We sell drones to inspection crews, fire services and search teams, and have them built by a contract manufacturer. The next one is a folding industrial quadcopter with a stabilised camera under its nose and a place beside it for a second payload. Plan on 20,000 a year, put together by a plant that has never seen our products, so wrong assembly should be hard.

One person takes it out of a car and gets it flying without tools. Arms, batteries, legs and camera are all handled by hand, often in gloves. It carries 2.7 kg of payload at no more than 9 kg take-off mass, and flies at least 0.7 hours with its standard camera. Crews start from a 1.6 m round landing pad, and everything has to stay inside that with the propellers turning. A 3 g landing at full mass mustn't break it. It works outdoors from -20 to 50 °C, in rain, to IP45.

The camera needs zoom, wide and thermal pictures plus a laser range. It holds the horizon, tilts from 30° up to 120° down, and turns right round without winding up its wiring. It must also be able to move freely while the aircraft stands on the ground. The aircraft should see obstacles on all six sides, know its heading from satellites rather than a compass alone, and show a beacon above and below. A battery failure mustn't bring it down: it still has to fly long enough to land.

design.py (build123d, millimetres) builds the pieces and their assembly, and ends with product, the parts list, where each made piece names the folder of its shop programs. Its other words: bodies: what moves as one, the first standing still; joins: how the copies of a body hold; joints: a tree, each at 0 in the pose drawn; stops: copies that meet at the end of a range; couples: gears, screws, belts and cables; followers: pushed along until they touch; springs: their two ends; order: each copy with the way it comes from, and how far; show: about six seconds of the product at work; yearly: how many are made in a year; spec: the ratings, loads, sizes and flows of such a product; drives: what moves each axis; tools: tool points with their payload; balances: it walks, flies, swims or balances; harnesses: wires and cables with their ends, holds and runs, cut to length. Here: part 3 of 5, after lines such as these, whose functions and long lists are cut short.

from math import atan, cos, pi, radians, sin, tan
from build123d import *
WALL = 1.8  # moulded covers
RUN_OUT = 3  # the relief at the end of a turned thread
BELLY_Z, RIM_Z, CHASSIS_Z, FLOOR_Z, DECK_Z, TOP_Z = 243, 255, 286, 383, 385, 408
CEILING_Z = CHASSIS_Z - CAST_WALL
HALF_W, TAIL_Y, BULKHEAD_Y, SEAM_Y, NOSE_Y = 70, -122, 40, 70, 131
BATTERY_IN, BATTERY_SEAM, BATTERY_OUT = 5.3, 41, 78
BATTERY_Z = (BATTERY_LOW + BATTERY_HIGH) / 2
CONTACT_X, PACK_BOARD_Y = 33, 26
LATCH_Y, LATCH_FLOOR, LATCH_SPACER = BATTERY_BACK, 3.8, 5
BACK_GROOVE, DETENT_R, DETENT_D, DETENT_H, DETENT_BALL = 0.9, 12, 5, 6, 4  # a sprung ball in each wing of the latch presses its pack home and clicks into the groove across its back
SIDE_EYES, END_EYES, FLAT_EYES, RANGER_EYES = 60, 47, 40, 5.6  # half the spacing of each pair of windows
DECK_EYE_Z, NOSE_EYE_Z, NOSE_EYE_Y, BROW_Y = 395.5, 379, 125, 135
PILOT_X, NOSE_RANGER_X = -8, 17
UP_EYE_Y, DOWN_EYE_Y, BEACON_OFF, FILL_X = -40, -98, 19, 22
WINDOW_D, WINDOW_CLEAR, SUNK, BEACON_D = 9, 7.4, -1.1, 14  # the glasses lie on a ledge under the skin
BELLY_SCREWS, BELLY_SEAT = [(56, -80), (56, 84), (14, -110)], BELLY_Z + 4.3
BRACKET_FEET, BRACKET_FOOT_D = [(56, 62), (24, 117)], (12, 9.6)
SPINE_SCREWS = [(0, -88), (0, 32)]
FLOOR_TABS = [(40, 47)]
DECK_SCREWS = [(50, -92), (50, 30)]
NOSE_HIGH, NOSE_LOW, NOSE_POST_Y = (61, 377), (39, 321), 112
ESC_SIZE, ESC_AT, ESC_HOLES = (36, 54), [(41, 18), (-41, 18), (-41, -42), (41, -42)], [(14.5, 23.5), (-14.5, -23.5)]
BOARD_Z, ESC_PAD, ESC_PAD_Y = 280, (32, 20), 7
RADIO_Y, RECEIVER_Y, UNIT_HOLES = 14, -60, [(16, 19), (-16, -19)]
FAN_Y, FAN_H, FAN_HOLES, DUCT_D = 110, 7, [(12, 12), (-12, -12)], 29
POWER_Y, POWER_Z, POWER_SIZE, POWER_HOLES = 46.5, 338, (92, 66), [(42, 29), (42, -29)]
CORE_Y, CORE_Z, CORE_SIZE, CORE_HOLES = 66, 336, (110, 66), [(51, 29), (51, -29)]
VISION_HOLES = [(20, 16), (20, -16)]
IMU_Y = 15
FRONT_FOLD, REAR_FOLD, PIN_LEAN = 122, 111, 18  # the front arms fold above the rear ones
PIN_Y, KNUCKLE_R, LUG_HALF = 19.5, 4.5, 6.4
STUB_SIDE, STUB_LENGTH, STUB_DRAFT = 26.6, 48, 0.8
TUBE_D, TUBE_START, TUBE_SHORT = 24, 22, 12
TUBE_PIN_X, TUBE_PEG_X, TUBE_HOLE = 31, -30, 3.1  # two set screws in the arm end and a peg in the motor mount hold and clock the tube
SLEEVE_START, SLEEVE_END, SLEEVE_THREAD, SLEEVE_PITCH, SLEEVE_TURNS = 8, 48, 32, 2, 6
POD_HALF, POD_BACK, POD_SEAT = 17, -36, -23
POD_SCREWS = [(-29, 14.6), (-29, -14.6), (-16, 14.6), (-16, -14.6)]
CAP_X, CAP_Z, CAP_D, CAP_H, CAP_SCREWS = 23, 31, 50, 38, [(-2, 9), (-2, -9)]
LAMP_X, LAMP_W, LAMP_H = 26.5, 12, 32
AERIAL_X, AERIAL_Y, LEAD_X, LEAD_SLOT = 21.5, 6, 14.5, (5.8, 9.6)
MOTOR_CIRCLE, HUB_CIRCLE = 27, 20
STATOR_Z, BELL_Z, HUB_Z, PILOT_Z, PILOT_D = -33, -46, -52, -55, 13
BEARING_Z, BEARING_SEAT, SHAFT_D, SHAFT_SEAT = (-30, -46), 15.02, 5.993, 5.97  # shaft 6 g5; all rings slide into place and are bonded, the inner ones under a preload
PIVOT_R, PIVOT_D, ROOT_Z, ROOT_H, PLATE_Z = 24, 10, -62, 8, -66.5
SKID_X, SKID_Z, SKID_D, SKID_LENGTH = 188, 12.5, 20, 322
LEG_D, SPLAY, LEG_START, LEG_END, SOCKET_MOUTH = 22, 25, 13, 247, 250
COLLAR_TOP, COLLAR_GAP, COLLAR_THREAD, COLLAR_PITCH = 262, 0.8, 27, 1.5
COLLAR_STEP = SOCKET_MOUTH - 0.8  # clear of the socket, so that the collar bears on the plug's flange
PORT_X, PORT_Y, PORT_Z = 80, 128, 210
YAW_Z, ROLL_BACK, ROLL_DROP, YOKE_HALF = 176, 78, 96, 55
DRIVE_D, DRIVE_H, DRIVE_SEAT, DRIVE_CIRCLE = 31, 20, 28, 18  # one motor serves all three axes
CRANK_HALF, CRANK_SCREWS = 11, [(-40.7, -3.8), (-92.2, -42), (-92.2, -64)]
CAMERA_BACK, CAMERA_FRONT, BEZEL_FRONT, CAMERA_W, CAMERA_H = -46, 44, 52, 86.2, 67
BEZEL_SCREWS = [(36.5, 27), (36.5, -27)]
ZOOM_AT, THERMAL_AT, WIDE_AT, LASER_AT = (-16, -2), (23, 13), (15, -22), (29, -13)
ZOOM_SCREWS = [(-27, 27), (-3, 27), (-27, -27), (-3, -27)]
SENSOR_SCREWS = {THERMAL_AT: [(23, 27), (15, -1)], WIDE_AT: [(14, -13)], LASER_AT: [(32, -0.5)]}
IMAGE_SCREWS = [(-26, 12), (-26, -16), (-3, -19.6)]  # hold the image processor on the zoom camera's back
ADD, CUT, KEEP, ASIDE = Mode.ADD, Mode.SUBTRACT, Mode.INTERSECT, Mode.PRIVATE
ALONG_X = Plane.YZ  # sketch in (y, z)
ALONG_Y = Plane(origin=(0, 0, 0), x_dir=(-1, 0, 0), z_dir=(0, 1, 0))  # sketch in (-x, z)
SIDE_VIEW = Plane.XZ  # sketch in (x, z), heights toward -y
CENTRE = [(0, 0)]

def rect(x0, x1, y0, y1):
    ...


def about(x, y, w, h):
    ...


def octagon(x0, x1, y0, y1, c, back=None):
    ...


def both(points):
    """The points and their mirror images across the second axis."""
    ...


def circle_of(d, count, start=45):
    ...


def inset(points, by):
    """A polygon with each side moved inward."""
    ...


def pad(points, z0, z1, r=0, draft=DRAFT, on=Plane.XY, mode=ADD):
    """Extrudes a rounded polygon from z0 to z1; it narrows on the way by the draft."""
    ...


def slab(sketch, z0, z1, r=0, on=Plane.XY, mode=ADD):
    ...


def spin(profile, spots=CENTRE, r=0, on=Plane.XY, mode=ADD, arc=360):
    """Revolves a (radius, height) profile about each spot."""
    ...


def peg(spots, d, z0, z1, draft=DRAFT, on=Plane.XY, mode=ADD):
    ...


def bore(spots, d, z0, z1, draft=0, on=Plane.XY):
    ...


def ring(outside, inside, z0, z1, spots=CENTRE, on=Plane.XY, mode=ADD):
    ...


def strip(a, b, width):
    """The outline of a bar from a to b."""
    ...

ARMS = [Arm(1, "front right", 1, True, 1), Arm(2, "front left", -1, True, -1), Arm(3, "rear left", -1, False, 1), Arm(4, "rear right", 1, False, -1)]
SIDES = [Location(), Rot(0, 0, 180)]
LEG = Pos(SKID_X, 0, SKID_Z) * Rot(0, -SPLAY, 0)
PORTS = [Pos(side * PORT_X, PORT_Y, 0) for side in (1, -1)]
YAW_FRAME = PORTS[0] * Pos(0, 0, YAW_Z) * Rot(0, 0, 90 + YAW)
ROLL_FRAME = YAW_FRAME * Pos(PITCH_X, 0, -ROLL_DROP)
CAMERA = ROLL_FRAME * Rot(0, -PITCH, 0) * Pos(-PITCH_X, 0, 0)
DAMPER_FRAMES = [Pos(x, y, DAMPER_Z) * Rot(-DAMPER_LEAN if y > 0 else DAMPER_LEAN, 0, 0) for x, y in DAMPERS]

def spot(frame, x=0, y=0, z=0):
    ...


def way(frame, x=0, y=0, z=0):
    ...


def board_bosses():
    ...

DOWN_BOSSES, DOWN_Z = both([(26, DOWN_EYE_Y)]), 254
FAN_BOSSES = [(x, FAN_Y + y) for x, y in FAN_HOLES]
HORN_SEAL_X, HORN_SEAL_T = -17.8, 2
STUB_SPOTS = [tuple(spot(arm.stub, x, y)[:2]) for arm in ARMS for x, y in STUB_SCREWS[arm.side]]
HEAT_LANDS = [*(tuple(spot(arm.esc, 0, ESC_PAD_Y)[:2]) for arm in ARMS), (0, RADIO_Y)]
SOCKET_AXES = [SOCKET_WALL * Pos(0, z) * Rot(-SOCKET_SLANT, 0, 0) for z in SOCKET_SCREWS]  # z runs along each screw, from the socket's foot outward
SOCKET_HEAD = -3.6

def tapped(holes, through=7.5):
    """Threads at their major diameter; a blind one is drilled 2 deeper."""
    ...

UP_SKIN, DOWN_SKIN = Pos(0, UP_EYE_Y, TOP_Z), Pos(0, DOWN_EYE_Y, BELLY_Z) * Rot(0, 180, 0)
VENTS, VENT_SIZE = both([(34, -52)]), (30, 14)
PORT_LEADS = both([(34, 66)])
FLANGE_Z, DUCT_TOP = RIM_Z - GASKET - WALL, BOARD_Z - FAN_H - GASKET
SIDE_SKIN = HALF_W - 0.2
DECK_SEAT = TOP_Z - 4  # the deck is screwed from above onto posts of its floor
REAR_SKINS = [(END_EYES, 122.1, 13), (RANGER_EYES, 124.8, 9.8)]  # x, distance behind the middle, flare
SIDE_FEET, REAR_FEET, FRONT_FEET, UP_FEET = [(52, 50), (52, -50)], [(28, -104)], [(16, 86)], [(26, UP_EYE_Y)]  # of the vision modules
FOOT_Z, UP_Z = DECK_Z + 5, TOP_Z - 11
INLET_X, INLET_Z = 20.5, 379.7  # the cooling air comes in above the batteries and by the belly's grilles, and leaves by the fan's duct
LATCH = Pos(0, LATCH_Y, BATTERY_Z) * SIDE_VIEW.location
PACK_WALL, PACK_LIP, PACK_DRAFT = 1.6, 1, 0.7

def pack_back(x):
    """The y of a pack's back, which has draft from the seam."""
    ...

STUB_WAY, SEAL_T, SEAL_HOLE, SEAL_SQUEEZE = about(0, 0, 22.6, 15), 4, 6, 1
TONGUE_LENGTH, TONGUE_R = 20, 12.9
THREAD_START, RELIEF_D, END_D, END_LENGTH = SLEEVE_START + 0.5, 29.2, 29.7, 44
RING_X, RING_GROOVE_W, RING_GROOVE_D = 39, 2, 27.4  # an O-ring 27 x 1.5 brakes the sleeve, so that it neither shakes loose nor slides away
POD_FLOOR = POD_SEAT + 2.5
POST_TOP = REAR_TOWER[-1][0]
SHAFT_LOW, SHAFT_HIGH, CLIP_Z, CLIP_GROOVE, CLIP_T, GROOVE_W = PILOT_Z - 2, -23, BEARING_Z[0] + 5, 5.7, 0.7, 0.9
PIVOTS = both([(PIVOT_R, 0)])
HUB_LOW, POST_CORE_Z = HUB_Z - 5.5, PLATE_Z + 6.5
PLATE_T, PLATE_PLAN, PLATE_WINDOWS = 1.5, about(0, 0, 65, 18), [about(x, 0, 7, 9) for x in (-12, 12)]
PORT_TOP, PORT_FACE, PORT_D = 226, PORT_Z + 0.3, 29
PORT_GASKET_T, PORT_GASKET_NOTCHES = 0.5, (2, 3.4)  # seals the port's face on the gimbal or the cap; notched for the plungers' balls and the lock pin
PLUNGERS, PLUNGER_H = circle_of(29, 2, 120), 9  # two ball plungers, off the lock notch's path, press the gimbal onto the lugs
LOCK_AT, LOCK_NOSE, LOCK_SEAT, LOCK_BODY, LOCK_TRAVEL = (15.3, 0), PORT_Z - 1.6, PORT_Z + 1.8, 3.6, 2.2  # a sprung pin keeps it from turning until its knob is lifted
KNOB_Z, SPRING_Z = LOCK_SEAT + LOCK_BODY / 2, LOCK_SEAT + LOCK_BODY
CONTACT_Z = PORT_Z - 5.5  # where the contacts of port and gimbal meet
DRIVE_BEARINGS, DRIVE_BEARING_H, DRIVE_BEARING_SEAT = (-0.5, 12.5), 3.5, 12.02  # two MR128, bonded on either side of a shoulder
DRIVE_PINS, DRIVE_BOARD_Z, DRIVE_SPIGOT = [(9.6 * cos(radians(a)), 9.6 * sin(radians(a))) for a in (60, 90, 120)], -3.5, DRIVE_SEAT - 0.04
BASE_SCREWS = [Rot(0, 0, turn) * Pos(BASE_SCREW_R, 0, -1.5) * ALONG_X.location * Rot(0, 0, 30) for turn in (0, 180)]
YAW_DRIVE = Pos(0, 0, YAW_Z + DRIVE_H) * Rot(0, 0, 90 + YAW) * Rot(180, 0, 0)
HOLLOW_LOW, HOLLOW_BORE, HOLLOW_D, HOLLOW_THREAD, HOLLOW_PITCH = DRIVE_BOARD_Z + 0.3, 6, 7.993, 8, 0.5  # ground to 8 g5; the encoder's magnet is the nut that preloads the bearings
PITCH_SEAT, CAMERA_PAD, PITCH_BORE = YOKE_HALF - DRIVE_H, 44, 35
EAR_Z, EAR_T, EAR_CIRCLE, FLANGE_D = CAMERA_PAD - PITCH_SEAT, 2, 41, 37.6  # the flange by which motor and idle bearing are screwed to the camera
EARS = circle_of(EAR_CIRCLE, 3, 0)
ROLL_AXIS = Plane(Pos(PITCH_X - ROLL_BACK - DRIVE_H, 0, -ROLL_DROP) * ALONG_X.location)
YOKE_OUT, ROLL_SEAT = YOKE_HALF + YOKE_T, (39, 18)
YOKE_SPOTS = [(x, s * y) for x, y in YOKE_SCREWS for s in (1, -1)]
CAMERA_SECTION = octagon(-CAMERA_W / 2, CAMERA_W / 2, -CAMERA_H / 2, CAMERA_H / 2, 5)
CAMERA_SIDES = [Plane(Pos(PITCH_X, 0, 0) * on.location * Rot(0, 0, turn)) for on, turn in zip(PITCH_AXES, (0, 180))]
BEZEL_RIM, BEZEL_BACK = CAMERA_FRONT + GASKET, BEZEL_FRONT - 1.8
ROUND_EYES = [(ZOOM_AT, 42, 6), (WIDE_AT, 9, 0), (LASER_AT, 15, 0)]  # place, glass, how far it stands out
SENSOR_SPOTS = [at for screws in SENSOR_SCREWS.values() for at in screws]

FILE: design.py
def make_camera_bezel(machined=True):
    with BuildPart() as part:
        pad(CAMERA_SECTION, BEZEL_RIM, BEZEL_FRONT, 5, 3, ALONG_X)
        chamfer(part.edges().group_by(Axis.X)[-1], 1.2)
        peg([ZOOM_AT], 49, BEZEL_FRONT - 1, BEZEL_FRONT + 7, 5, ALONG_X)
        pad(about(*THERMAL_AT, 29, 27), BEZEL_FRONT - 1, BEZEL_FRONT + 2, 4, 5, ALONG_X)
        pad(inset(CAMERA_SECTION, 1.7), CAMERA_FRONT - 0.1, BEZEL_BACK, 3.3, 3, ALONG_X, CUT)
        peg(both(BEZEL_SCREWS), 7.6, BEZEL_BACK + 0.5, BEZEL_RIM, 3, ALONG_X)
        peg(both(BEZEL_SCREWS), 4.8, BEZEL_RIM, CAMERA_FRONT, 3, ALONG_X)  # these pads set the gasket's squeeze
        peg(ZOOM_SCREWS + SENSOR_SPOTS, 5.4, BEZEL_BACK + 0.5, CAMERA_FRONT - 1, 3, ALONG_X)
        for at, glass, out in ROUND_EYES:
            bore([at], glass + 0.2, BEZEL_FRONT + out + 1.1, BEZEL_FRONT + out - 0.8, 1, ALONG_X)
            bore([at], glass - 2, BEZEL_BACK - 0.1, BEZEL_FRONT + out, 2, ALONG_X)
        pad(about(*THERMAL_AT, 25.2, 23.2), BEZEL_FRONT + 2.1, BEZEL_FRONT + 0.6, 3, on=ALONG_X, mode=CUT)
        bore([THERMAL_AT], 19, BEZEL_BACK - 0.1, BEZEL_FRONT + 1, 2, ALONG_X)
        bore(both(BEZEL_SCREWS), 4.4, BEZEL_FRONT + 2.1, CAMERA_FRONT + 4, 2, ALONG_X)
        bore(both(BEZEL_SCREWS), 2.6, CAMERA_FRONT + 4.1, CAMERA_FRONT - 0.1, 1.5, ALONG_X)
        if machined:
            tapped([((CAMERA_FRONT - 1, y, z), (1, 0, 0), 2, 5) for y, z in ZOOM_SCREWS + SENSOR_SPOTS])
    return part.part


# ---------------------------------------------------------------- boards and heat sink

PACK_VOLTS, RAIL_VOLTS, PAYLOAD_VOLTS = 52.8, 13.6, 17
BOARD_T, THIN_BOARD, LAMP_LEADS = 1.6, 1, 4
LAMP_BOARD, PACK_BOARD, DRIVER_D, DRIVER_HOLE = (12, 34), (60, 84), 27.4, 6
LAMP_BOARD_Z = POD_FLOOR + 1 + LAMP_BOARD[1] / 2
PACK_BOARD_X = BATTERY_IN + PACK_WALL + PACK_BOARD[0] / 2
FEED_X, SUPPLY_LINK_X, BUTTON_LINK_X = (23, -23, -8, 8), 14, 30  # the power board's sockets: one for each arm, the flight controller's and the power button's
CORE_SOCKETS = {  # of the flight controller: x, on its top edge, nets
    "J1": (SUPPLY_LINK_X, True, "+17V +17V +17V +17V GND GND GND GND GND +13V6 +13V6 REPORT1 ORDER1 REPORT2 ORDER2"),
    "J2": (-12, True, "+13V6 GND VISION_TX VISION_RX PORT2_N PORT2_P VIDEO_N VIDEO_P PORT1_N PORT1_P"),
    "J3": (-32, True, "+13V6 GND IMU_TX IMU_RX"),
    **{f"J{k + 3}": (x, False, f"GND THROTTLE{k} ESC{k}") for k, x in enumerate((29.4, -29.4, -19.7, 19.7), 1)},
    **{f"J{k + 7}": (x, False, f"PAYLOAD{k} GND PORT{k}_P PORT{k}_N") for k, x in enumerate((40.8, -40.8), 1)},
    "J10": (8.7, False, "+13V6 GND RADIO_TX RADIO_RX VIDEO_P VIDEO_N"),
    "J11": (-10, False, "+13V6 GND GNSS_TX GNSS_RX"),
    "J12": (-1.2, False, "+13V6 FAN"),
}


POWER_BLADES, SIGNAL_BLADES, BLADE_TAILS, TAIL_HOLE = (14, -14), (6, 2, -2, -6), (0, -3.6, 3.6), 1.8  # of the battery's connector


def blade_tails(x, y):
    return [(x + dx, y + dy) for dx in BLADE_TAILS for dy in POWER_BLADES]


def board(size, screws=(), tails=(), thickness=BOARD_T, r=2):
    with BuildPart() as part:
        slab(about(0, 0, *size), 0, thickness, r)
        for holes, d in ((screws, 2.7), (tails, TAIL_HOLE)):
            if holes:
                bore(holes, d, -1, 3)
    return part.part


def make_speed_controller():
    return board(ESC_SIZE, ESC_HOLES)


def make_power_board():
    return board(POWER_SIZE, both(POWER_HOLES), both(blade_tails(CONTACT_X, BATTERY_Z - POWER_Z)))


def make_flight_controller():
    blank = board(CORE_SIZE, both(CORE_HOLES))
    with BuildPart() as part:
        add(blank)
        bore(both(VISION_HOLES), 4.2, -1, 3)
    return part.part


def make_battery_board():
    return board(PACK_BOARD, tails=blade_tails(PACK_BOARD_X - CONTACT_X, 0))


def make_lamp_board():
    return board(LAMP_BOARD, thickness=THIN_BOARD, r=1)


BUS_PINS, BUS_HOLE, PHASE_HOLE = [[(side * 9.8, 1.7 * k) for k in range(-2, 3)] for side in (1, -1)], 0.8, 0.9  # the two wire rows of a gimbal driver
GIMBAL_BUS = "+17V GND LINK_P LINK_N BUS"


def make_gimbal_driver():
    with BuildPart() as part:
        ring(DRIVER_D, DRIVER_HOLE, 0, THIN_BOARD)
        bore(BUS_PINS[0] + BUS_PINS[1], BUS_HOLE, 0, THIN_BOARD)
        bore(DRIVE_PINS, PHASE_HOLE, 0, THIN_BOARD)
    return part.part


SINK_LENGTH, SINK_H, SINK_BASE = 36, 42, 2.5
SINK_FINS, SINK_PITCH, SINK_ROOT, SINK_TIP = 5, 8, 2, 1.2  # tapered fins, upright and wide apart for the slow air in the nose
SINK_X = [SINK_PITCH * ((SINK_FINS - 1) / 2 - k) for k in range(SINK_FINS)]
SINK_FIN = [(SINK_ROOT / 2, SINK_BASE), (SINK_TIP / 2, SINK_H), (-SINK_TIP / 2, SINK_H), (-SINK_ROOT / 2, SINK_BASE)]
SINK_SECTION = [(SINK_X[0] + SINK_ROOT / 2, 0), *((x + dx, y) for x in SINK_X for dx, y in SINK_FIN), (SINK_X[-1] - SINK_ROOT / 2, 0)]


def make_heat_sink():
    with BuildPart() as part:
        slab(SINK_SECTION, -SINK_LENGTH / 2, SINK_LENGTH / 2)
    return part.part


# ---------------------------------------------------------------- bought parts

HEADS = {("ISO4762", 2): (3.8, 2, 1.5), ("ISO4762", 2.5): (4.5, 2.5, 2), ("ISO7380", 3): (5.7, 1.65, 2), ("ISO7380", 4): (7.6, 2.2, 2.5),
         ("ISO10642", 2): (4.48, 1.24, 1.3), ("ISO10642", 3): (6.72, 1.86, 2), ("ISO10642", 4): (8.96, 2.48, 2.5), ("TAPPING", 2.2): (4.2, 1.8, 1.5)}  # across, high, key


def screw(kind, d, length):
    across, high, key = HEADS[kind, d]
    r, point = across / 2, (0.2, 0.8 * d) if kind == "TAPPING" else (0.38 * d, 0.12 * d)
    head = {"ISO4762": [(d / 2, 0), (r, 0), (r, 0.9 * high), (0.91 * r, high), (0, high)], "ISO10642": [(d / 2, -high), (r, 0), (0, 0)],
            "ISO7380": [(d / 2, 0), (r, 0), (r, 0.15 * high), (0.91 * r, 0.4 * high), (0.45 * r, high), (0, high)],
            "TAPPING": [(d / 2, 0), (r, 0), (r, 0.58 * high), (0.66 * r, high), (0, high)]}[kind]
    with BuildPart() as part:
        spin([(0, -length), (point[0], -length), (d / 2, point[1] - length), *head])
        slab(circle_of(key / cos(pi / 6), 6), head[-1][1], head[-1][1] - 0.55 * high, mode=CUT)
    return part.part


def set_screw(d, length):
    with BuildPart() as part:
        spin([(0, -length), (0.38 * d, -length), (d / 2, 0.12 * d - length), (d / 2, 0), (0, 0)])
        slab(circle_of(d / 2 / cos(pi / 6), 6), 0, -2, mode=CUT)
    return part.part


def make_button_nut():
    with BuildPart() as part:
        slab(circle_of(13 / cos(pi / 6), 6), 0, -2)
        bore(CENTRE, 10, 1, -3)
    return part.part


def washer(outside, inside, high):
    with BuildPart() as part:
        ring(outside, inside, 0, high)
    return part.part


def block(w, h, high, r=0):
    with BuildPart() as part:
        slab(about(0, 0, w, h), 0, high, r)
    return part.part


def turned(profile):
    with BuildPart() as part:
        spin(profile)
    return part.part


def shielded_ring(outside, inside, high):
    """A bearing's outer ring, with its shields sunk."""
    r, race = outside / 2, 0.43 * outside
    return turned([(r, 0), (r, high), (race, high), (race, high - 0.25), (inside / 2, high - 0.25), (inside / 2, 0.25), (race, 0.25), (race, 0)])


def make_circlip():
    lugs = [(3.9, side * 1.65) for side in (1, -1)]
    with BuildPart() as part:
        ring(8.3, CLIP_GROOVE, 0, CLIP_T)
        peg(lugs, 2.6, 0, CLIP_T, 0)
        bore(lugs, 1.2, 0, CLIP_T)
        slab(about(4, 0, 4, 0.8), 0, 1, mode=CUT)
    return part.part


def lenses(spots, d, back, front, on=Plane.XY):
    """Lens barrels, each with a sunk glass."""
    spin([(0, back), (d / 2, back), (d / 2, front), (0.36 * d, front), (0.3 * d, front - 0.8), (0, front - 0.3)], spots, on=on)


def socket(mouth, out, row=(1, 0, 0), pins=6):
    """The housing of a small signal socket, behind its mouth."""
    slab(about(0, 0, pins + 2.4, 3), 0, -4.3, on=Plane(origin=mouth, x_dir=row, z_dir=out))


SIDE_SOCKET, REAR_SOCKET, FRONT_SOCKET, FLAT_SOCKET = (52.3, 0, DECK_EYE_Z), (-38, -105.3, 392), (0, 95.8, 376), (10, 27, -12.4)
BRACKET_T = 1.5


def make_side_vision():
    with BuildPart() as part:
        slab(rect(-66, 66, FOOT_Z, 402), 56.5, 58, 1, ALONG_X)
        lenses(both([(SIDE_EYES, DECK_EYE_Z), (RANGER_EYES, DECK_EYE_Z)]), 8, 57, 67.2, ALONG_X)
        add([slab(about(x + 1, y, 8, 7), FOOT_Z, FOOT_Z + BRACKET_T, mode=ASIDE) for x, y in SIDE_FEET])
        bore(SIDE_FEET, 2.5, FOOT_Z - 1, FOOT_Z + 2)
        socket(SIDE_SOCKET, (-1, 0, 0), (0, 1, 0))
    return part.part


def make_rear_vision():
    with BuildPart() as part:
        slab(rect(-53, 53, FOOT_Z, 402), 109.5, 111, 1, SIDE_VIEW)
        for x, skin, flare in REAR_SKINS:
            lenses(both([(x, DECK_EYE_Z)]), 8, 110, skin - 3.2, SIDE_VIEW)
        add([slab(about(x, y - 1.5, 7, 9), FOOT_Z, FOOT_Z + BRACKET_T, mode=ASIDE) for x, y in both(REAR_FEET)])
        bore(both(REAR_FEET), 2.5, FOOT_Z - 1, FOOT_Z + 2)
        socket(REAR_SOCKET, (0, 1, 0))
    return part.part


def make_front_vision():
    with BuildPart() as part:
        slab(rect(-52, 52, 368, FOOT_Z + BRACKET_T), 100, 101.5, 1, ALONG_Y)
        lenses(both([(END_EYES, NOSE_EYE_Z)]), 8, 101, NOSE_EYE_Y - 2.6, ALONG_Y)
        lenses([(-PILOT_X, NOSE_EYE_Z)], 12, 101, BROW_Y - 2.6, ALONG_Y)
        lenses([(-NOSE_RANGER_X, NOSE_EYE_Z + z) for z in (RANGER_EYES, -RANGER_EYES)], 7, 101, BROW_Y - 2.6, ALONG_Y)
        add([slab(rect(x - 3.5, x + 3.5, y - 3, 101), FOOT_Z, FOOT_Z + BRACKET_T, mode=ASIDE) for x, y in both(FRONT_FEET)])
        bore(both(FRONT_FEET), 2.5, FOOT_Z - 1, FOOT_Z + 2)
        socket(FRONT_SOCKET, (0, -1, 0))
    return part.part


def make_vertical_vision():
    back, holes = UP_Z - TOP_Z, both([(UP_FEET[0][0], 0)])
    with BuildPart() as part:
        slab(both([(46, -6), (46, 6), (29, 12), (29, 27)]), back, back + BRACKET_T, 1)
        lenses(both([(FLAT_EYES, 0), (RANGER_EYES, 0), (FILL_X, BEACON_OFF)]) + [(0, BEACON_OFF)], 8, back + 1, -2.6)
        bore(holes, 2.7, back - 1, back + 2)
        socket(FLAT_SOCKET, (0, 1, 0))
    return part.part


VISION_Y = CORE_Y + 8
VISION_SOCKETS = [((side * 28, VISION_Y + 3, CORE_Z + z), (side, 0, 0)) for z in (8, -4) for side in (1, -1)] + [((0, VISION_Y + 3, CORE_Z + side * 23), (0, 0, side)) for side in (1, -1)]
VISION_LINK, IMU_SOCKET = (-11, VISION_Y + 3, CORE_Z + 23), (0, IMU_Y + 15, DECK_Z + 9)


def across(out):
    return (0, 0, 1) if out[0] else (1, 0, 0)


def make_inertial_module():
    with BuildPart() as part:
        slab(about(0, IMU_Y, 26, 22), DECK_Z + 3, DECK_Z + 15, 2)
        socket(IMU_SOCKET, (0, 1, 0), pins=4)
    return part.part


def make_vision_processor():
    with BuildPart() as part:
        slab(about(0, CORE_Z, 56, 46), VISION_Y, VISION_Y + BOARD_T, 1, ALONG_Y)
        slab(about(0, CORE_Z, 22, 22), VISION_Y + 1, VISION_Y + 4, on=ALONG_Y)
        bore([(x, CORE_Z + z) for x, z in both(VISION_HOLES)], 2.8, VISION_Y - 1, VISION_Y + 2, on=ALONG_Y)
        for mouth, out in VISION_SOCKETS:
            socket(mouth, out, across(out))
        socket(VISION_LINK, (0, 0, 1), pins=10)
    return part.part


UNIT_SOCKET, RADIO_JACKS, RECEIVER_JACKS = (0, 23, -3), [(9, 19), (-9, 19), (-18, 8), (18, 8)], [(-6, -19), (6, -19)]


def radio_unit(jacks, pins):
    with BuildPart() as part:
        slab(about(0, 0, 40, 46), 0, -BOARD_T, 2)
        slab(about(0, 0, 32, 26), -1, -4.5, 1)
        peg(jacks, 2, -1, -2.9, 0)
        socket(UNIT_SOCKET, (0, 1, 0), pins=pins)
        bore(UNIT_HOLES, 2.8, 1, -2)
    return part.part


def make_fan():
    with BuildPart() as part:
        slab(about(0, 0, 30, 30), 0, -FAN_H, 2.5)
        bore(CENTRE, 28, 1, -8)
        bore(FAN_HOLES, 2.8, 1, -8)
        peg(CENTRE, 14, -0.5, -7, 0)
        add([slab(rect(6, 14.5, -0.8, 0.8), -6, -7, on=Plane(Rot(0, 0, 90 * k)), mode=ASIDE) for k in range(4)])
        add([slab(strip((-2.2, -5), (2.2, -1), 0.6), 6, 13.2, on=Plane(Rot(0, 0, 360 * k / 7) * ALONG_X.location), mode=ASIDE) for k in range(7)])
    return part.part


CELLS, CELL_T, CELL_W, CELL_Y, CELL_PAD_T = 12, 6.4, 64, (-116, 20), 5  # the cells lie flat, between foam pads that let them swell
CELL_TABS = [(20, 31, 8, 8), (20, -31, 8, 8), (25, 0, 2.5, 40)]  # plus, minus and the strip of cell taps: x, z, width, height


def make_cell_stack():
    first = BATTERY_IN + PACK_WALL
    with BuildPart() as part:
        add([slab(octagon(first, first + CELL_W, (k - CELLS / 2) * CELL_T, (k + 1 - CELLS / 2) * CELL_T, 1), -CELL_Y[0], -CELL_Y[1], on=SIDE_VIEW, mode=ASIDE) for k in range(CELLS)])
        slab(about(PACK_BOARD_X, 0, 54, 70), -19, -22, on=SIDE_VIEW)  # tab carrier
        add([slab(about(PACK_BOARD_X + x, z, w, h), -21, -PACK_BOARD_Y, on=SIDE_VIEW, mode=ASIDE) for x, z, w, h in CELL_TABS])
    return part.part


CONTACT_BLADES = [about(0, z, 9, 1.5) for z in POWER_BLADES] + [about(0, z, 5, 0.6) for z in SIGNAL_BLADES]


def make_battery_socket():
    with BuildPart() as part:
        slab(about(0, 0, 14, 38), 0, BULKHEAD_Y - PACK_BOARD_Y - BOARD_T, 1)
        add([slab(inset(blade_section, -0.5), 0, 9, mode=ASIDE) for blade_section in CONTACT_BLADES], mode=CUT)
    return part.part


def make_battery_plug():
    with BuildPart() as part:
        slab(about(0, 0, 14, 38), 0, BULKHEAD_Y - POWER_Y, 1)
        add([slab(blade_section, 0, 8, mode=ASIDE) for blade_section in CONTACT_BLADES])
    return part.part


def make_port_contacts():
    with BuildPart() as part:
        peg(CENTRE, 17.9, PORT_Z - 4.5, PORT_Z + 2, 0)
        peg([(r, 0) for r in (0, 2.5, -5, 7.5)], 1.2, PORT_Z - 4, CONTACT_Z, 0)
    return part.part


DISC_Z = CONTACT_Z - YAW_Z - DRIVE_H + DRIVE_BOARD_Z - THIN_BOARD  # the contact disc lies on the slip ring's head, over the yaw driver
SLIP_RING_D, SLIP_RING_Z = 5.5, (-8, -12)


def make_gimbal_contacts():
    with BuildPart() as part:
        peg(CENTRE, 23, DISC_Z, DISC_Z + THIN_BOARD, 0)
        peg(BUS_PINS[0][:4], BUS_HOLE - 0.2, -0.5, DISC_Z, 0)
    return part.part


def make_slip_ring_stator():
    with BuildPart() as part:
        slab(rect(BUS_PINS[1][0][0] - 1.2, 4.5, -4.5, 4.5), DISC_Z - THIN_BOARD, DISC_Z, 1)
        peg(BUS_PINS[1], BUS_HOLE - 0.2, -0.5, DISC_Z, 0)
        peg(CENTRE, DRIVER_HOLE + 1, THIN_BOARD, DISC_Z, 0)
        peg(CENTRE, DRIVER_HOLE - 0.1, THIN_BOARD, 0, 0)
        peg(CENTRE, SLIP_RING_D, 0, SLIP_RING_Z[0], 0)
    return part.part


ZOOM_SOCKET = (12, 8.6, 10)


def make_zoom_camera():
    with BuildPart() as part:
        slab(about(*ZOOM_AT, 41, 42), PROCESSOR_X, CAMERA_FRONT - 1, 4, ALONG_X)
        slab(rect(-30.5, 0.5, -30, 30), CAMERA_FRONT - 2.5, CAMERA_FRONT - 1, 2, ALONG_X)
        lenses([ZOOM_AT], 38, CAMERA_FRONT - 2, BEZEL_FRONT + 4, ALONG_X)
        bore(ZOOM_SCREWS, 2.3, 40, 45, on=ALONG_X)
        bore(IMAGE_SCREWS, 2, PROCESSOR_X, PROCESSOR_X + 5, on=ALONG_X)
        socket(ZOOM_SOCKET, (-1, 0, 0), (0, 1, 0))
    return part.part


SENSOR_BACK, PROCESSOR_X = 26, -22
SENSOR_SOCKETS = {THERMAL_AT: THERMAL_AT, WIDE_AT: WIDE_AT, LASER_AT: (26, -17)}


def sensor(at, w, h, lens):
    """Its lens barrel is its pilot in the bezel."""
    with BuildPart() as part:
        slab(about(*at, w, h), SENSOR_BACK, BEZEL_BACK - 0.2, 2, ALONG_X)
        lenses([at], lens, BEZEL_BACK - 2, BEZEL_BACK + 0.7, ALONG_X)
        for y, z in SENSOR_SCREWS[at]:
            slab(strip((y, at[1]), (y, z + (2.6 if z > at[1] else -2.6)), 5), CAMERA_FRONT - 2.5, CAMERA_FRONT - 1, 2, ALONG_X)
        bore(SENSOR_SCREWS[at], 2.3, CAMERA_FRONT - 3, CAMERA_FRONT, on=ALONG_X)
        socket((SENSOR_BACK - 3, *SENSOR_SOCKETS[at]), (-1, 0, 0), (0, 1, 0))
    return part.part


PROCESSOR_SOCKETS = [(14, 1), (18.7, 16), (13, -20), (18.7, -14), (10.5, 12)]


def make_image_processor():
    with BuildPart() as part:
        slab(about(-4, 0, 54, 46), PROCESSOR_X, PROCESSOR_X - BOARD_T, 2, ALONG_X)
        slab(about(0, 0, 40, 34), PROCESSOR_X - 1, PROCESSOR_X - 20, 1, ALONG_X)  # heat spreader
        bore(IMAGE_SCREWS, 2.3, PROCESSOR_X, PROCESSOR_X - BOARD_T, on=ALONG_X)
        for at in PROCESSOR_SOCKETS:
            socket((PROCESSOR_X + 4, *at), (1, 0, 0), (0, 1, 0))
    return part.part


def make_satellite_antenna():
    with BuildPart() as part:
        peg(CENTRE, 44, 0, 1.2, 0)
        peg(CENTRE, 28, 1, 30, 0)
    return part.part


# ---------------------------------------------------------------- where the copies stand

FLIP = Rot(180, 0, 0)
LEGS = [side * LEG for side in SIDES]
PACKS = [Pos(0, 0, BATTERY_Z) * Rot(0, turn, 0) for turn in (0, 180)]
PITCH_DRIVE, IDLE_SIDE = (CAMERA * on.location * Pos(0, 0, PITCH_SEAT) for on in CAMERA_SIDES)
DRIVES = [PORTS[0] * YAW_DRIVE, YAW_FRAME * ROLL_AXIS.location, PITCH_DRIVE]
DRIVER_FRAMES = [drive * Pos(0, 0, DRIVE_BOARD_Z) * Rot(0, 180, 0) for drive in DRIVES]
X_WISE, Y_WISE, AFT = ALONG_X.location, ALONG_Y.location, SIDE_VIEW.location

def at(spots, z, frames=(Location(),), turn=Location()):
    """A place at each spot of each frame."""
    return [frame * Pos(x, y, z) * turn for frame in frames for x, y in spots]


PODS, ROTORS, HINGES = ([getattr(arm, frame) for arm in ARMS] for frame in ("pod", "rotor", "hinge"))
TUBES = [arm.root * Rot(-arm.side * PIN_LEAN, 0, 0) for arm in ARMS]
BALL_Z = LATCH_Y - pack_back(DETENT_R) - BACK_GROOVE + DETENT_BALL / 2 / sin(radians(60))  # of a latch ball's middle, as it lies in the groove
FLAT_WINDOWS = both([(FLAT_EYES, 0), (FILL_X, BEACON_OFF), (RANGER_EYES, 0)])
PLACES = {
    "Vent grille": at(VENTS, BELLY_Z + WALL, turn=FLIP),
    "Outlet mesh": at(VENTS, BELLY_Z + WALL + 1),
    "Inlet mesh": at(both([(INLET_X, INLET_Z)]), BULKHEAD_Y + 2, [Y_WISE]),
    "Beacon lens": at([(0, BEACON_OFF)], 0, [UP_SKIN, DOWN_SKIN]),
    "Sensor window": at(both([(SIDE_EYES, DECK_EYE_Z), (RANGER_EYES, DECK_EYE_Z)]), SIDE_SKIN + SUNK, [side * X_WISE for side in SIDES])
    + [p for x, skin, flare in REAR_SKINS for p in at(both([(x, DECK_EYE_Z)]), skin + SUNK, [AFT])] + at(FLAT_WINDOWS, SUNK, [UP_SKIN, DOWN_SKIN])
    + at(both([(END_EYES, NOSE_EYE_Z)]), NOSE_EYE_Y + SUNK, [Y_WISE])
    + at([(-NOSE_RANGER_X, NOSE_EYE_Z + RANGER_EYES), (-NOSE_RANGER_X, NOSE_EYE_Z - RANGER_EYES)], BROW_Y + SUNK, [Y_WISE]),
    "Pilot window": at([(-PILOT_X, NOSE_EYE_Z)], BROW_Y + SUNK, [Y_WISE]),
    "Side vision module": SIDES,
    "Vertical vision module": [UP_SKIN, DOWN_SKIN],
    "Speed controller": [arm.esc for arm in ARMS],
    "Thermal pad": at(HEAT_LANDS, BOARD_Z),
    "Standoff": at([(x, CORE_Z + z) for x, z in both(VISION_HOLES)], CORE_Y, [Y_WISE]),
    "Grommet": at(PORT_LEADS, BELLY_Z),
    "Battery plug": at([(CONTACT_X, BULKHEAD_Y)], 0, PACKS, AFT),
    "Plug gasket": at(both([(CONTACT_X, BATTERY_Z)]), -POWER_Y, [AFT]),
    "Battery socket": at([(CONTACT_X, BULKHEAD_Y)], 0, PACKS, AFT),
    "Socket gasket": at([(0, BULKHEAD_Y + 0.6)], 0, PACKS, AFT),
    "Cell pad": [pack * Pos(PACK_BOARD_X, sum(CELL_Y) / 2) * turn * Pos(0, 0, CELLS * CELL_T / 2) for pack in PACKS for turn in (Location(), FLIP)],
    "Latch plunger": at(both([(DETENT_R, 0)]), 0.1, [LATCH]),
    "Latch ball": at(both([(DETENT_R, 0)]), BALL_Z, [LATCH]),
    "Battery board": at([(PACK_BOARD_X, PACK_BOARD_Y)], 0, PACKS, Y_WISE),
    **dict.fromkeys(("Battery tray", "Battery cover", "Cell stack"), PACKS),
    "Leg socket": SIDES,
    **dict.fromkeys(("Leg plug", "Leg collar", "Skid tee"), LEGS),
    "Leg tube": at(CENTRE, LEG_START, LEGS),
    "Skid tube": at([(0, 3 - SKID_LENGTH / 2)], 0, LEGS, Y_WISE),
    "Skid cap": at(CENTRE, -SKID_LENGTH / 2, [leg * end for leg in LEGS for end in (Y_WISE, AFT)]),
    "Right arm stub": [arm.stub for arm in ARMS if arm.side > 0],
    "Left arm stub": [arm.stub for arm in ARMS if arm.side < 0],
    "Hinge pin": at([(0, PIN_Y)], -13, HINGES),
    "Hinge bush": [hinge * Pos(0, PIN_Y) * turn * Pos(0, 0, LUG_HALF) for hinge in HINGES for turn in (Location(), FLIP)],
    "Arm end": HINGES,
    "Stub seal": at([(-STUB_LENGTH, 0)], 0, [arm.root for arm in ARMS], X_WISE),
    "Horn seal": at([(HORN_SEAL_X, 0)], 0, [arm.root for arm in ARMS], X_WISE),
    "Tube seal": at([(-TUBE_SHORT - SEAL_T - 3, 0)], 0, [arm.tip for arm in ARMS], X_WISE),
    "Lock sleeve": [hinge * X_WISE for hinge in HINGES],
    "Front arm tube": TUBES[:2],
    "Rear arm tube": TUBES[2:],
    "Tube screw": at([(TUBE_PIN_X, 0)], END_D / 2 - 0.3, [hinge * turn for hinge in HINGES for turn in (Location(), FLIP)]),
    "Sleeve O-ring": at([(RING_X, 0)], 0, HINGES, X_WISE),
    "Compression limiter": at(circle_of(MOTOR_CIRCLE, 4), POD_SEAT, PODS),
    **dict.fromkeys(("Motor mount", "Motor base", "Motor stator"), PODS),
    "Antenna housing": PODS[:2],
    "Antenna post": PODS[2:],
    "Antenna dish": at([(CAP_X, 0)], 0, PODS[2:]),
    "Antenna cap": at([(CAP_X, 0)], CAP_Z, PODS[2:]),
    "Satellite antenna": at([(CAP_X, 0)], CAP_Z + 2.5, PODS[2:]),
    "Front aerial": at([(AERIAL_X - 0.5, AERIAL_Y)], POD_FLOOR + 1, PODS[:2]),
    "Rear aerial": at([(AERIAL_X - 0.5, AERIAL_Y)], POD_FLOOR + 1, PODS[2:]),
    "Lamp board": at([(LAMP_X, 0)], LAMP_BOARD_Z, PODS, X_WISE),
    "Lamp lens": at([(29.6, 0)], 0, PODS, X_WISE),
    **dict.fromkeys(("Motor bearing outer", "Motor bearing inner"), [pod * Pos(0, 0, z) for pod in PODS for z in BEARING_Z]),
    **dict.fromkeys(("Motor bell", "Motor shaft", "Motor magnet ring", "Propeller hub"), ROTORS),
    "Motor bearing spacer": at(CENTRE, BEARING_Z[1] + 5, PODS),
    "Circlip": [rotor * Pos(0, 0, z) for rotor in ROTORS for z in (CLIP_Z, PILOT_Z - CLIP_T)],
    "Propeller plate": at(CENTRE, PLATE_Z - PLATE_T, ROTORS),
    "Pivot washer": at(CENTRE, ROOT_H / 2, [frame for arm in ARMS for frame in arm.blades]),
    "Wave washer": at(CENTRE, -ROOT_H / 2 - 0.6, [frame for arm in ARMS for frame in arm.blades]),
    "Propeller blade CCW": [frame for arm in ARMS if arm.hand > 0 for frame in arm.blades],
    "Propeller blade CW": [frame for arm in ARMS if arm.hand < 0 for frame in arm.blades],
    **dict.fromkeys(("Damped plate", "Port contacts"), PORTS),
    "Ball plunger": at(PLUNGERS, PORT_FACE, PORTS),
    "Lock pin": at([LOCK_AT], 0, PORTS),
    "Lock spring": at([LOCK_AT], SPRING_Z, PORTS),
    "Spring plug": at([LOCK_AT], PORT_TOP, PORTS),
    "Release knob": at([(0, KNOB_Z)], LOCK_AT[0] + 4.3, [port * X_WISE for port in PORTS]),
    "Port lid": at(CENTRE, PORT_TOP, PORTS),
    "Port gasket": at(CENTRE, PORT_FACE - PORT_GASKET_T, PORTS),
    **dict.fromkeys(("Damper", "Anti-drop pin", "Anti-drop washer"), [port * frame for port in PORTS for frame in DAMPER_FRAMES]),
    **dict.fromkeys(("Gimbal motor base", "Gimbal shaft", "Encoder magnet", "Gimbal stator", "Gimbal magnet ring"), DRIVES),
    "Gimbal motor cup": DRIVES[:2] + at(CENTRE, PITCH_SEAT, [ROLL_FRAME * Y_WISE]),
    **dict.fromkeys(("Gimbal bearing outer", "Gimbal bearing inner"), [drive * Pos(0, 0, z) for drive in DRIVES for z in DRIVE_BEARINGS] + at(CENTRE, DRIVE_BEARINGS[1], [IDLE_SIDE])),
    "Gimbal driver": DRIVER_FRAMES,
    "Yoke cap": at(CENTRE, YOKE_OUT + 0.3, [ROLL_FRAME * Y_WISE, ROLL_FRAME * AFT]),
}

SCREWS = {  # name: standard, size, length, places
    "Stub screw": ("ISO10642", 4, 8, at(STUB_SPOTS, CHASSIS_Z - 0.02)),
    "Socket screw": ("ISO10642", 3, 10, at(CENTRE, SOCKET_HEAD + 0.02, [side * axis for side in SIDES for axis in SOCKET_AXES], FLIP)),
    "Tie screw": ("ISO7380", 4, 10, at(STUB_SPOTS, FLANGE_Z, turn=FLIP)),
    "Belly screw": ("ISO4762", 2.5, 6, at(both(BELLY_SCREWS), BELLY_Z + 2.6, turn=FLIP)),
    "Bracket screw": ("ISO7380", 3, 8, at(both(BRACKET_FEET), BELLY_Z - 2.2, turn=FLIP)),
    "Bulkhead screw": ("ISO7380", 3, 8, at(both(BRACKET_FEET[:1]), CHASSIS_Z + 2.5)),
    "Spine screw": ("TAPPING", 2.2, 9.5, at(SPINE_SCREWS, CEILING_Z, turn=FLIP)),
    "Floor screw": ("TAPPING", 2.2, 6.5, at(both(FLOOR_TABS) + SPINE_SCREWS, DECK_Z)),
    "Deck screw": ("TAPPING", 2.2, 9.5, at(both(DECK_SCREWS), DECK_SEAT + WALL)),
    "Upper nose screw": ("TAPPING", 2.2, 9.5, at(both([NOSE_HIGH]), SEAM_Y + 2, [Y_WISE])),
    "Lower nose screw": ("ISO4762", 2.5, 6, at(both([NOSE_LOW]), NOSE_POST_Y + 2, [Y_WISE])),
    "Unit screw": ("ISO4762", 2.5, 6, at(board_bosses(), BOARD_Z - BOARD_T, turn=FLIP) + at(DOWN_BOSSES, DOWN_Z - BRACKET_T, turn=FLIP)),
    "Fan screw": ("ISO4762", 2.5, 12, at(FAN_BOSSES, BOARD_Z - FAN_H, turn=FLIP)),
    "Board screw": ("TAPPING", 2.2, 6.5, at([(x, POWER_Z + z) for x, z in both(POWER_HOLES)], POWER_Y + BOARD_T, [Y_WISE]) + at([(x, CORE_Z + z) for x, z in both(CORE_HOLES)], CORE_Y + BOARD_T, [Y_WISE])),
    "Processor screw": ("ISO4762", 2.5, 6, at([(x, CORE_Z + z) for x, z in both(VISION_HOLES)], VISION_Y + BOARD_T, [Y_WISE])),
    "Module screw": ("TAPPING", 2.2, 6.5, at(both(SIDE_FEET + REAR_FEET + FRONT_FEET), FOOT_Z + BRACKET_T) + at(both(UP_FEET), UP_Z + BRACKET_T)),
    "Latch screw": ("ISO4762", 2.5, 10, [LATCH * Pos(0, 0, LATCH_SPACER + 0.5)]),
    "Knob screw": ("ISO4762", 2, 6, at([(0, KNOB_Z)], LOCK_AT[0] + 4.3, [port * X_WISE for port in PORTS])),
    "Clamp screw": ("TAPPING", 2.2, 9.5, at(POD_SCREWS, 3.5, PODS)),
    "Dish screw": ("TAPPING", 2.2, 6.5, at([(CAP_X + x, y) for x, y in CAP_SCREWS], POST_TOP + WALL, PODS[2:])),
    "Motor screw": ("ISO7380", 3, 8, at(circle_of(MOTOR_CIRCLE, 4), POD_FLOOR, PODS)),
    "Hub screw": ("ISO7380", 3, 10, at(circle_of(HUB_CIRCLE, 2, 90), HUB_LOW, ROTORS, FLIP)),
    "Pivot screw": ("ISO7380", 3, 8, at(PIVOTS, PLATE_Z - PLATE_T, ROTORS, FLIP)),
    "Yaw screw": ("ISO4762", 2, 6, at(circle_of(DRIVE_CIRCLE, 4), -3, [YAW_FRAME], FLIP)),
    "Crank screw": ("ISO4762", 2, 8, at(CRANK_SCREWS, -4, [YAW_FRAME * AFT], FLIP)),
    "Roll screw": ("ISO4762", 2, 5, at(circle_of(DRIVE_CIRCLE, 4), -ROLL_BACK + 1.6, [ROLL_FRAME * X_WISE])),
    "Pitch screw": ("ISO4762", 2, 5, at(circle_of(DRIVE_CIRCLE, 4), YOKE_HALF + 2, [ROLL_FRAME * Y_WISE, ROLL_FRAME * AFT])),
    "Yoke screw": ("ISO4762", 2, 8, at(YOKE_SPOTS, -4, [ROLL_FRAME], FLIP)),
    "Bezel screw": ("ISO4762", 2, 8, at(both(BEZEL_SCREWS), CAMERA_FRONT + 4, [CAMERA * X_WISE])),
    "Zoom screw": ("ISO4762", 2, 5, at(ZOOM_SCREWS, CAMERA_FRONT - 2.5, [CAMERA * X_WISE], FLIP)),
    "Sensor screw": ("ISO4762", 2, 5, at(SENSOR_SPOTS, CAMERA_FRONT - 2.5, [CAMERA * X_WISE], FLIP)),
    "Image board screw": ("ISO4762", 2, 5, at(IMAGE_SCREWS, PROCESSOR_X - BOARD_T, [CAMERA * X_WISE], FLIP)),
    "Base screw": ("ISO10642", 2, 6, [drive * frame for drive in DRIVES for frame in BASE_SCREWS]),
    "Flange screw": ("ISO4762", 2, 5, at(EARS, EAR_Z + EAR_T, [PITCH_DRIVE, IDLE_SIDE])),
}
PLACES.update({name: row[3] for name, row in SCREWS.items()})


def copies(name, piece=None):
    piece = piece or screw(*SCREWS[name][:3])
    return [place * piece for place in PLACES[name]]


# ---------------------------------------------------------------- pieces

GREY, BLACK, PAINT, CARBON = "#3b3e43 plastic", "#26282b plastic", "#3b3e43 paint", "#222427 plastic"
MADE = {  # material and finish: pieces
    ("aluminium A380", PAINT): ["Chassis", "Belly cover", "Leg socket", "Right arm stub", "Left arm stub", "Arm end", "Yaw housing", "Yaw arm left", "Yaw arm right", "Yoke upper", "Yoke lower", "Gimbal motor base", "Gimbal motor cup",
                                "Idle pin"],
    ("aluminium A380", "#55585c paint"): ["Camera body", "Camera bezel", "Pitch housing", "Idle hub"],
    ("aluminium A380", "#26282b paint"): ["Motor base", "Motor bell", "Propeller hub", "Gimbal bracket", "Damped plate"],
    ("PC-ABS", GREY): ["Top deck", "Nose shell", "Antenna housing", "Antenna post", "Antenna dish", "Antenna cap", "Yoke cap"],
    ("PC-ABS", BLACK): ["Vent grille", "Port lid", "Release knob"],
    ("PC-ABS", "#55585c plastic"): ["Camera hood"],
    ("PC-ABS V0", "#303236 plastic"): ["Battery tray", "Battery cover"],
    ("PA6-GF30", GREY): ["Bulkhead", "Spine", "Deck floor", "Motor mount", "Leg collar", "Skid tee", "Leg plug"],
    ("PA6-GF30", BLACK): ["Battery latch", "Lock sleeve", "Propeller blade CCW", "Propeller blade CW"],
    ("PC", "clear"): ["Beacon lens", "Lamp lens"],
    ("rubber EPDM", "black rubber"): ["Skid cap", "Port cap", "Stub seal", "Tube seal", "Horn seal"],
    ("foam", "black rubber"): ["Belly gasket", "Deck gasket", "Nose gasket", "Sill gasket", "Bulkhead gasket", "Plug gasket", "Socket gasket", "Duct gasket", "Port gasket", "Camera gasket"],
    ("silicone", "black rubber"): ["Damper"],
    ("stainless steel 420", "stainless steel"): ["Motor shaft"],
    ("stainless steel 303", "stainless steel"): ["Gimbal shaft", "Lock pin"],
    ("stainless steel 304", "stainless steel"): ["Lock spring"],
    ("aluminium 5052-H32", "black anodised aluminium"): ["Propeller plate"],
    ("aluminium 6063-T6", "black anodised aluminium"): ["Heat sink"],
    ("FR4", "green"): ["Speed controller", "Power board", "Flight controller", "Battery board", "Gimbal driver"],
    ("FR4", BLACK): ["Lamp board"],
}
VISION = "stereo vision module with infrared ranger, 5 V 1 W"
LATCH_PLUNGER = "press-fit spring ball plunger 5 x 6, ball 4, stroke 1.2, 8 to 15 N"
SLIP_RING = "capsule slip ring 5.5 with solder pins and leads, two 2 A rings, a video pair and a signal ring, 30 V"
ROTOR_MOTOR, GIMBAL_MOTOR = "frameless outrunner motor 6009, 24 slots 28 poles, 120 rpm/V, 48 V 800 W", "frameless gimbal motor 2412, 12 slots 14 poles, 6.8 ohm, 17 V 5 W"
BOUGHT = {  # what it is sold as, material, finish, grams
    "Sensor window": ("cover glass 9 x 0.8", "glass", "clear", 0.1),
    "Pilot window": ("cover glass 15 x 0.8", "glass", "clear", 0.4),
    "Grommet": ("rubber grommet 2.5 x 8", "rubber EPDM", "black rubber", 0.2),
    "Latch friction washer": ("rubber washer 4 x 6 x 1.5", "rubber EPDM", "black rubber", 0.03),
    "Latch spacer": ("spacer sleeve 2.6 x 4 x 5", "stainless steel 303", "stainless steel", 0.3),
    "Power button": ("sealed latching push button switch M10 x 0.75 with leads, IP67, 60 V 0.1 A", "aluminium", BLACK, 3),
    "Button nut": ("panel nut M10 x 0.75, 13 across, 2 high", "brass C360", "nickel", 1),
    "Inlet mesh": ("self-adhesive water-repellent vent mesh 29 x 5", "PET", BLACK, 0.02),
    "Outlet mesh": ("self-adhesive water-repellent vent mesh 30 x 14", "PET", BLACK, 0.05),
    "Duct mesh": ("self-adhesive water-repellent vent mesh, 24 round", "PET", BLACK, 0.05),
    "Hinge pin": ("dowel pin ISO 8734 4 m6 x 26, hardened", "stainless steel 420", "stainless steel", 2.5),
    "Compression limiter": ("knurled compression limiter 3.2 x 4.5 x 2.5", "stainless steel 303", "stainless steel", 0.15),
    "Anti-drop pin": ("anti-drop pin 2 x 37 for gimbal dampers", "PA6", BLACK, 0.2),
    "Anti-drop washer": ("snap-on washer 7.5 with a slit collet, for anti-drop pins", "PA6", BLACK, 0.05),
    "Ball plunger": ("ball plunger M4 x 9 with thread lock, 14 N", "stainless steel 303", "stainless steel", 0.6),
    "Thermal pad": ("thermal gap pad 32 x 20 x 3.5", "silicone", "grey rubber", 4),
    "Camera thermal pad": ("thermal gap pad 36 x 30 x 2.5", "silicone", "grey rubber", 5),
    "Inertial damper pad": ("self-adhesive damping foam 24 x 20 x 3", "foam", "grey rubber", 0.3),
    "Vision processor": ("vision processor module, six camera inputs, 14 V 6 W", "FR4", "dark green plastic", 18),
    "Fan": ("axial fan 30 x 30 x 7, 14 V 1 W", "PBT-GF30", BLACK, 7),
    "Radio module": ("2.4 and 5.8 GHz video and control radio module with four U.FL antenna sockets, 14 V 5 W", "FR4", "tin", 22),
    "Positioning receiver": ("dual RTK satellite receiver module with two U.FL antenna sockets, 14 V 2 W", "FR4", "tin", 18),
    "Inertial module": ("twin inertial and compass module in a weighted case, 14 V 0.5 W", "aluminium 6061-T6", "aluminium", 22),
    "Side vision module": (VISION + ", base 120", "FR4", BLACK, 14),
    "Rear vision module": (VISION + ", base 94", "FR4", BLACK, 13),
    "Front vision module": (VISION + ", base 94, with 145 degree pilot camera", "FR4", BLACK, 24),
    "Vertical vision module": (VISION + ", base 80, with beacon and fill LEDs", "FR4", BLACK, 15),
    "Battery plug": ("blade connector plug, 2 power and 4 signal contacts, 100 V 60 A", "PBT-GF30", BLACK, 7),
    "Battery socket": ("blade connector socket, 2 power and 4 signal contacts that float 0.5 each way, potted, 100 V 60 A", "PBT-GF30", BLACK, 12),
    "Cell stack": ("lithium polymer battery cells 12S 46.2 V 5.935 Ah 274 Wh, with heater film 20 W, its thermal fuse 72 C and thermistor", "aluminium", "aluminium", 1210),
    "Cell pad": ("self-adhesive compression foam 130 x 54 x 5", "foam", "grey rubber", 3),
    "Latch plunger": (LATCH_PLUNGER, "stainless steel 303", "stainless steel", 0.3),
    "Latch ball": (LATCH_PLUNGER, "stainless steel 420", "stainless steel", 0.3),
    "Leg tube": ("carbon fibre tube 22 x 20 x 234, ends notched", "carbon fibre", CARBON, 24),
    "Skid tube": ("carbon fibre tube 20 x 18 x 316", "carbon fibre", CARBON, 29),
    "Front arm tube": ("carbon fibre tube 24 x 22 x 276, cross-drilled", "carbon fibre", CARBON, 31),
    "Rear arm tube": ("carbon fibre tube 24 x 22 x 242, cross-drilled", "carbon fibre", CARBON, 27),
    "Hinge bush": ("flanged plain bush 4 x 5.5 x 6, flange 9.5 x 0.75", "acetal (POM)", BLACK, 0.1),
    "Satellite antenna": ("multi-band helix GNSS antenna", "FR4", "copper", 16),
    "Front aerial": ("2.4 and 5.8 GHz printed dipole antenna, 104 long", "FR4", "dark green plastic", 1.2),
    "Rear aerial": ("2.4 and 5.8 GHz printed dipole antenna, 39 long", "FR4", "dark green plastic", 0.5),
    "Motor stator": (ROTOR_MOTOR, "electrical steel M270-35A", "copper", 125),
    "Motor magnet ring": (ROTOR_MOTOR, "steel", "#26282b paint", 48),
    "Motor bearing spacer": ("spacer sleeve 13 x 15 x 11", "aluminium", "aluminium", 1.2),
    "Circlip": ("circlip DIN 471 6 x 0.7", "stainless spring steel 301", "stainless steel", 0.1),
    "Pivot washer": ("PTFE friction washer 10.2 x 16 x 0.5", "PTFE", BLACK, 0.1),
    "Wave washer": ("wave spring washer 10.5 x 16 x 0.3, three waves, 0.75 high, 50 N at 0.5", "stainless spring steel 301", "stainless steel", 0.27),
    "Port contacts": ("four-way spring contact block with leads, 30 V 4 A", "PBT-GF30", BLACK, 3),
    "Gimbal contacts": ("four-ring contact disc with solder pins, 30 V 4 A", "FR4", "gold", 2),
    "Gimbal stator": (GIMBAL_MOTOR, "electrical steel M270-35A", "copper", 28),
    "Gimbal magnet ring": (GIMBAL_MOTOR, "steel", "steel", 13),
    "Gimbal bearing outer": ("ball bearing MR128 ZZ 8 x 12 x 3.5", "stainless steel 420", "steel", 0.65),
    "Gimbal bearing inner": ("ball bearing MR128 ZZ 8 x 12 x 3.5", "stainless steel 420", "steel", 0.35),
    "Encoder magnet": ("encoder ring magnet 13 x 2, two poles, on a steel hub M8 x 0.5 with thread lock", "steel", "nickel", 1.3),
    "Slip ring stator": (SLIP_RING, "PBT-GF30", BLACK, 1),
    "Slip ring rotor": (SLIP_RING, "PBT-GF30", BLACK, 0.4),
    "Zoom camera": ("20 MP zoom block camera, 23x, 5 V 3 W", "aluminium", BLACK, 200),
    "Thermal camera": ("thermal camera core 640 x 512, 5 V 1 W", "aluminium", BLACK, 35),
    "Wide camera": ("12 MP wide camera module, 5 V 0.5 W", "aluminium", BLACK, 7),
    "Laser rangefinder": ("laser rangefinder module 3 to 1200 m, 5 V 1 W", "aluminium", BLACK, 20),
    "Image processor": ("image processor module with inertial sensor, microSD slot and heat spreader, 17 V 4 W", "aluminium", "aluminium", 70),
    "Zoom window": ("coated glass window 42 x 1", "glass", "clear", 3.5),
    "Wide window": ("coated glass window 9 x 0.8", "glass", "clear", 0.1),
    "Laser window": ("coated glass window 15 x 0.8", "glass", "clear", 0.4),
    "Thermal window": ("germanium window 25 x 23 x 1", "glass", "#b08a5e paint", 3),
}
# Machine screws come with a nylon locking patch, which also plugs the holes that are tapped through, and doesn't craze the covers.
STANDARD = {"Latch insert": "INSERT M2.5x4", "Standoff": "STANDOFF M2.5x8", "Latch washer": "ISO7089 M2.5", "Spring plug": "ISO4026 M5x5 thread lock",
            "Tube screw": "ISO4026 M3x4 thread lock", "Sleeve O-ring": "ORING 27x1.5", "Motor bearing outer": "BEARING 696", "Motor bearing inner": "BEARING 696",
            **{name: f"{kind} {d}x{length}" if kind == "TAPPING" else f"{kind} M{d}x{length} nylon patch" for name, (kind, d, length, places) in SCREWS.items()}}

PIECES = {name: {"folder": name.lower().replace(" ", "_"), "material": material, "finish": finish} for (material, finish), names in MADE.items() for name in names}
PIECES.update({name: {"bought": sold, "material": material, "finish": finish, "grams": grams} for name, (sold, material, finish, grams) in BOUGHT.items()})
PIECES.update({name: {"bought": sold, **({"finish": "black zinc flake"} if name in SCREWS else {})} for name, sold in STANDARD.items()})
PIECES["Circlip"]["flexible"] = PIECES["Wave washer"]["flexible"] = True


def thread(male, d, pitch, start, end):
    return [{"male": male, "d": d, "pitch": pitch, "from": start, "to": end}]


PIECES["Right arm stub"]["threads"] = PIECES["Left arm stub"]["threads"] = thread(True, SLEEVE_THREAD, SLEEVE_PITCH, [TONGUE_LENGTH, 0, 0], [THREAD_START, 0, 0])
PIECES["Lock sleeve"]["threads"] = thread(False, SLEEVE_THREAD, SLEEVE_PITCH, [0, 0, THREAD_START], [0, 0, TONGUE_LENGTH])
PIECES["Ball plunger"]["threads"] = thread(True, 4, 0.7, [0, 0, PLUNGER_H], [0, 0, 0])
PIECES["Gimbal shaft"]["threads"] = thread(True, HOLLOW_THREAD, HOLLOW_PITCH, [0, 0, HOLLOW_LOW], [0, 0, DRIVE_BEARINGS[0] + HOLLOW_PITCH])
PIECES["Encoder magnet"]["threads"] = thread(False, HOLLOW_THREAD, HOLLOW_PITCH, [0, 0, DRIVE_BEARINGS[0]], [0, 0, HOLLOW_LOW])
PIECES["Zoom camera"]["threads"] = [row for y, z in IMAGE_SCREWS for row in thread(False, 2, 0.4, [PROCESSOR_X, y, z], [PROCESSOR_X + 5, y, z])]
PIECES["Power button"]["threads"] = thread(True, 10, 0.75, [0, 0, -8], [0, 0, 0])
PIECES["Button nut"]["threads"] = thread(False, 10, 0.75, [0, 0, 0], [0, 0, -2])
PIECES["Leg socket"]["threads"] = thread(True, COLLAR_THREAD, COLLAR_PITCH, spot(LEG, z=SOCKET_MOUTH), spot(LEG, z=COLLAR_TOP + COLLAR_GAP - RUN_OUT))
PIECES["Leg collar"]["threads"] = thread(False, COLLAR_THREAD, COLLAR_PITCH, [0, 0, COLLAR_TOP], [0, 0, COLLAR_STEP + RUN_OUT])


# ---------------------------------------------------------------- bodies, joins and order of assembly

def every(name):
    return [f"{name}-{k + 1}" for k in range(len(PLACES.get(name, [0])))]


def share(name, k, of=4):
    """The copies of a piece that belong to the kth of several like units."""
    count = len(PLACES[name]) // of
    return every(name)[(k - 1) * count:k * count]


def shares(names, k, of=4):
    return [copy for name in names for copy in share(name, k, of)]


def put(what, frame=None, x=0, y=0, z=0, travel=30):
    step = {"put": what if isinstance(what, list) else [what]}
    return {**step, "from": way(frame, x, y, z), "travel": travel} if frame else step


def group(name, *steps):
    return {"group": name, "steps": list(steps)}


BODY = Location()
BODIES, JOINS, JOINTS, COUPLES, STOPS, DRIVEN, ORDER = {"frame": ["Chassis-1"]}, [], [], [], [], [], [put("Chassis-1")]


def join(kind, first, *others):
    JOINS.extend([other, first, kind] for other in others)


def joint(name, kind, on, moves, frame, **more):
    """A joint about or along the z axis of the frame."""
    JOINTS.append({"name": name, "type": kind, "on": on, "moves": moves, "at": spot(frame), "axis": way(frame, z=1), **more})


STOWED = {True: 25, False: 40}  # front and rear: folded blades point this far outboard of their arm
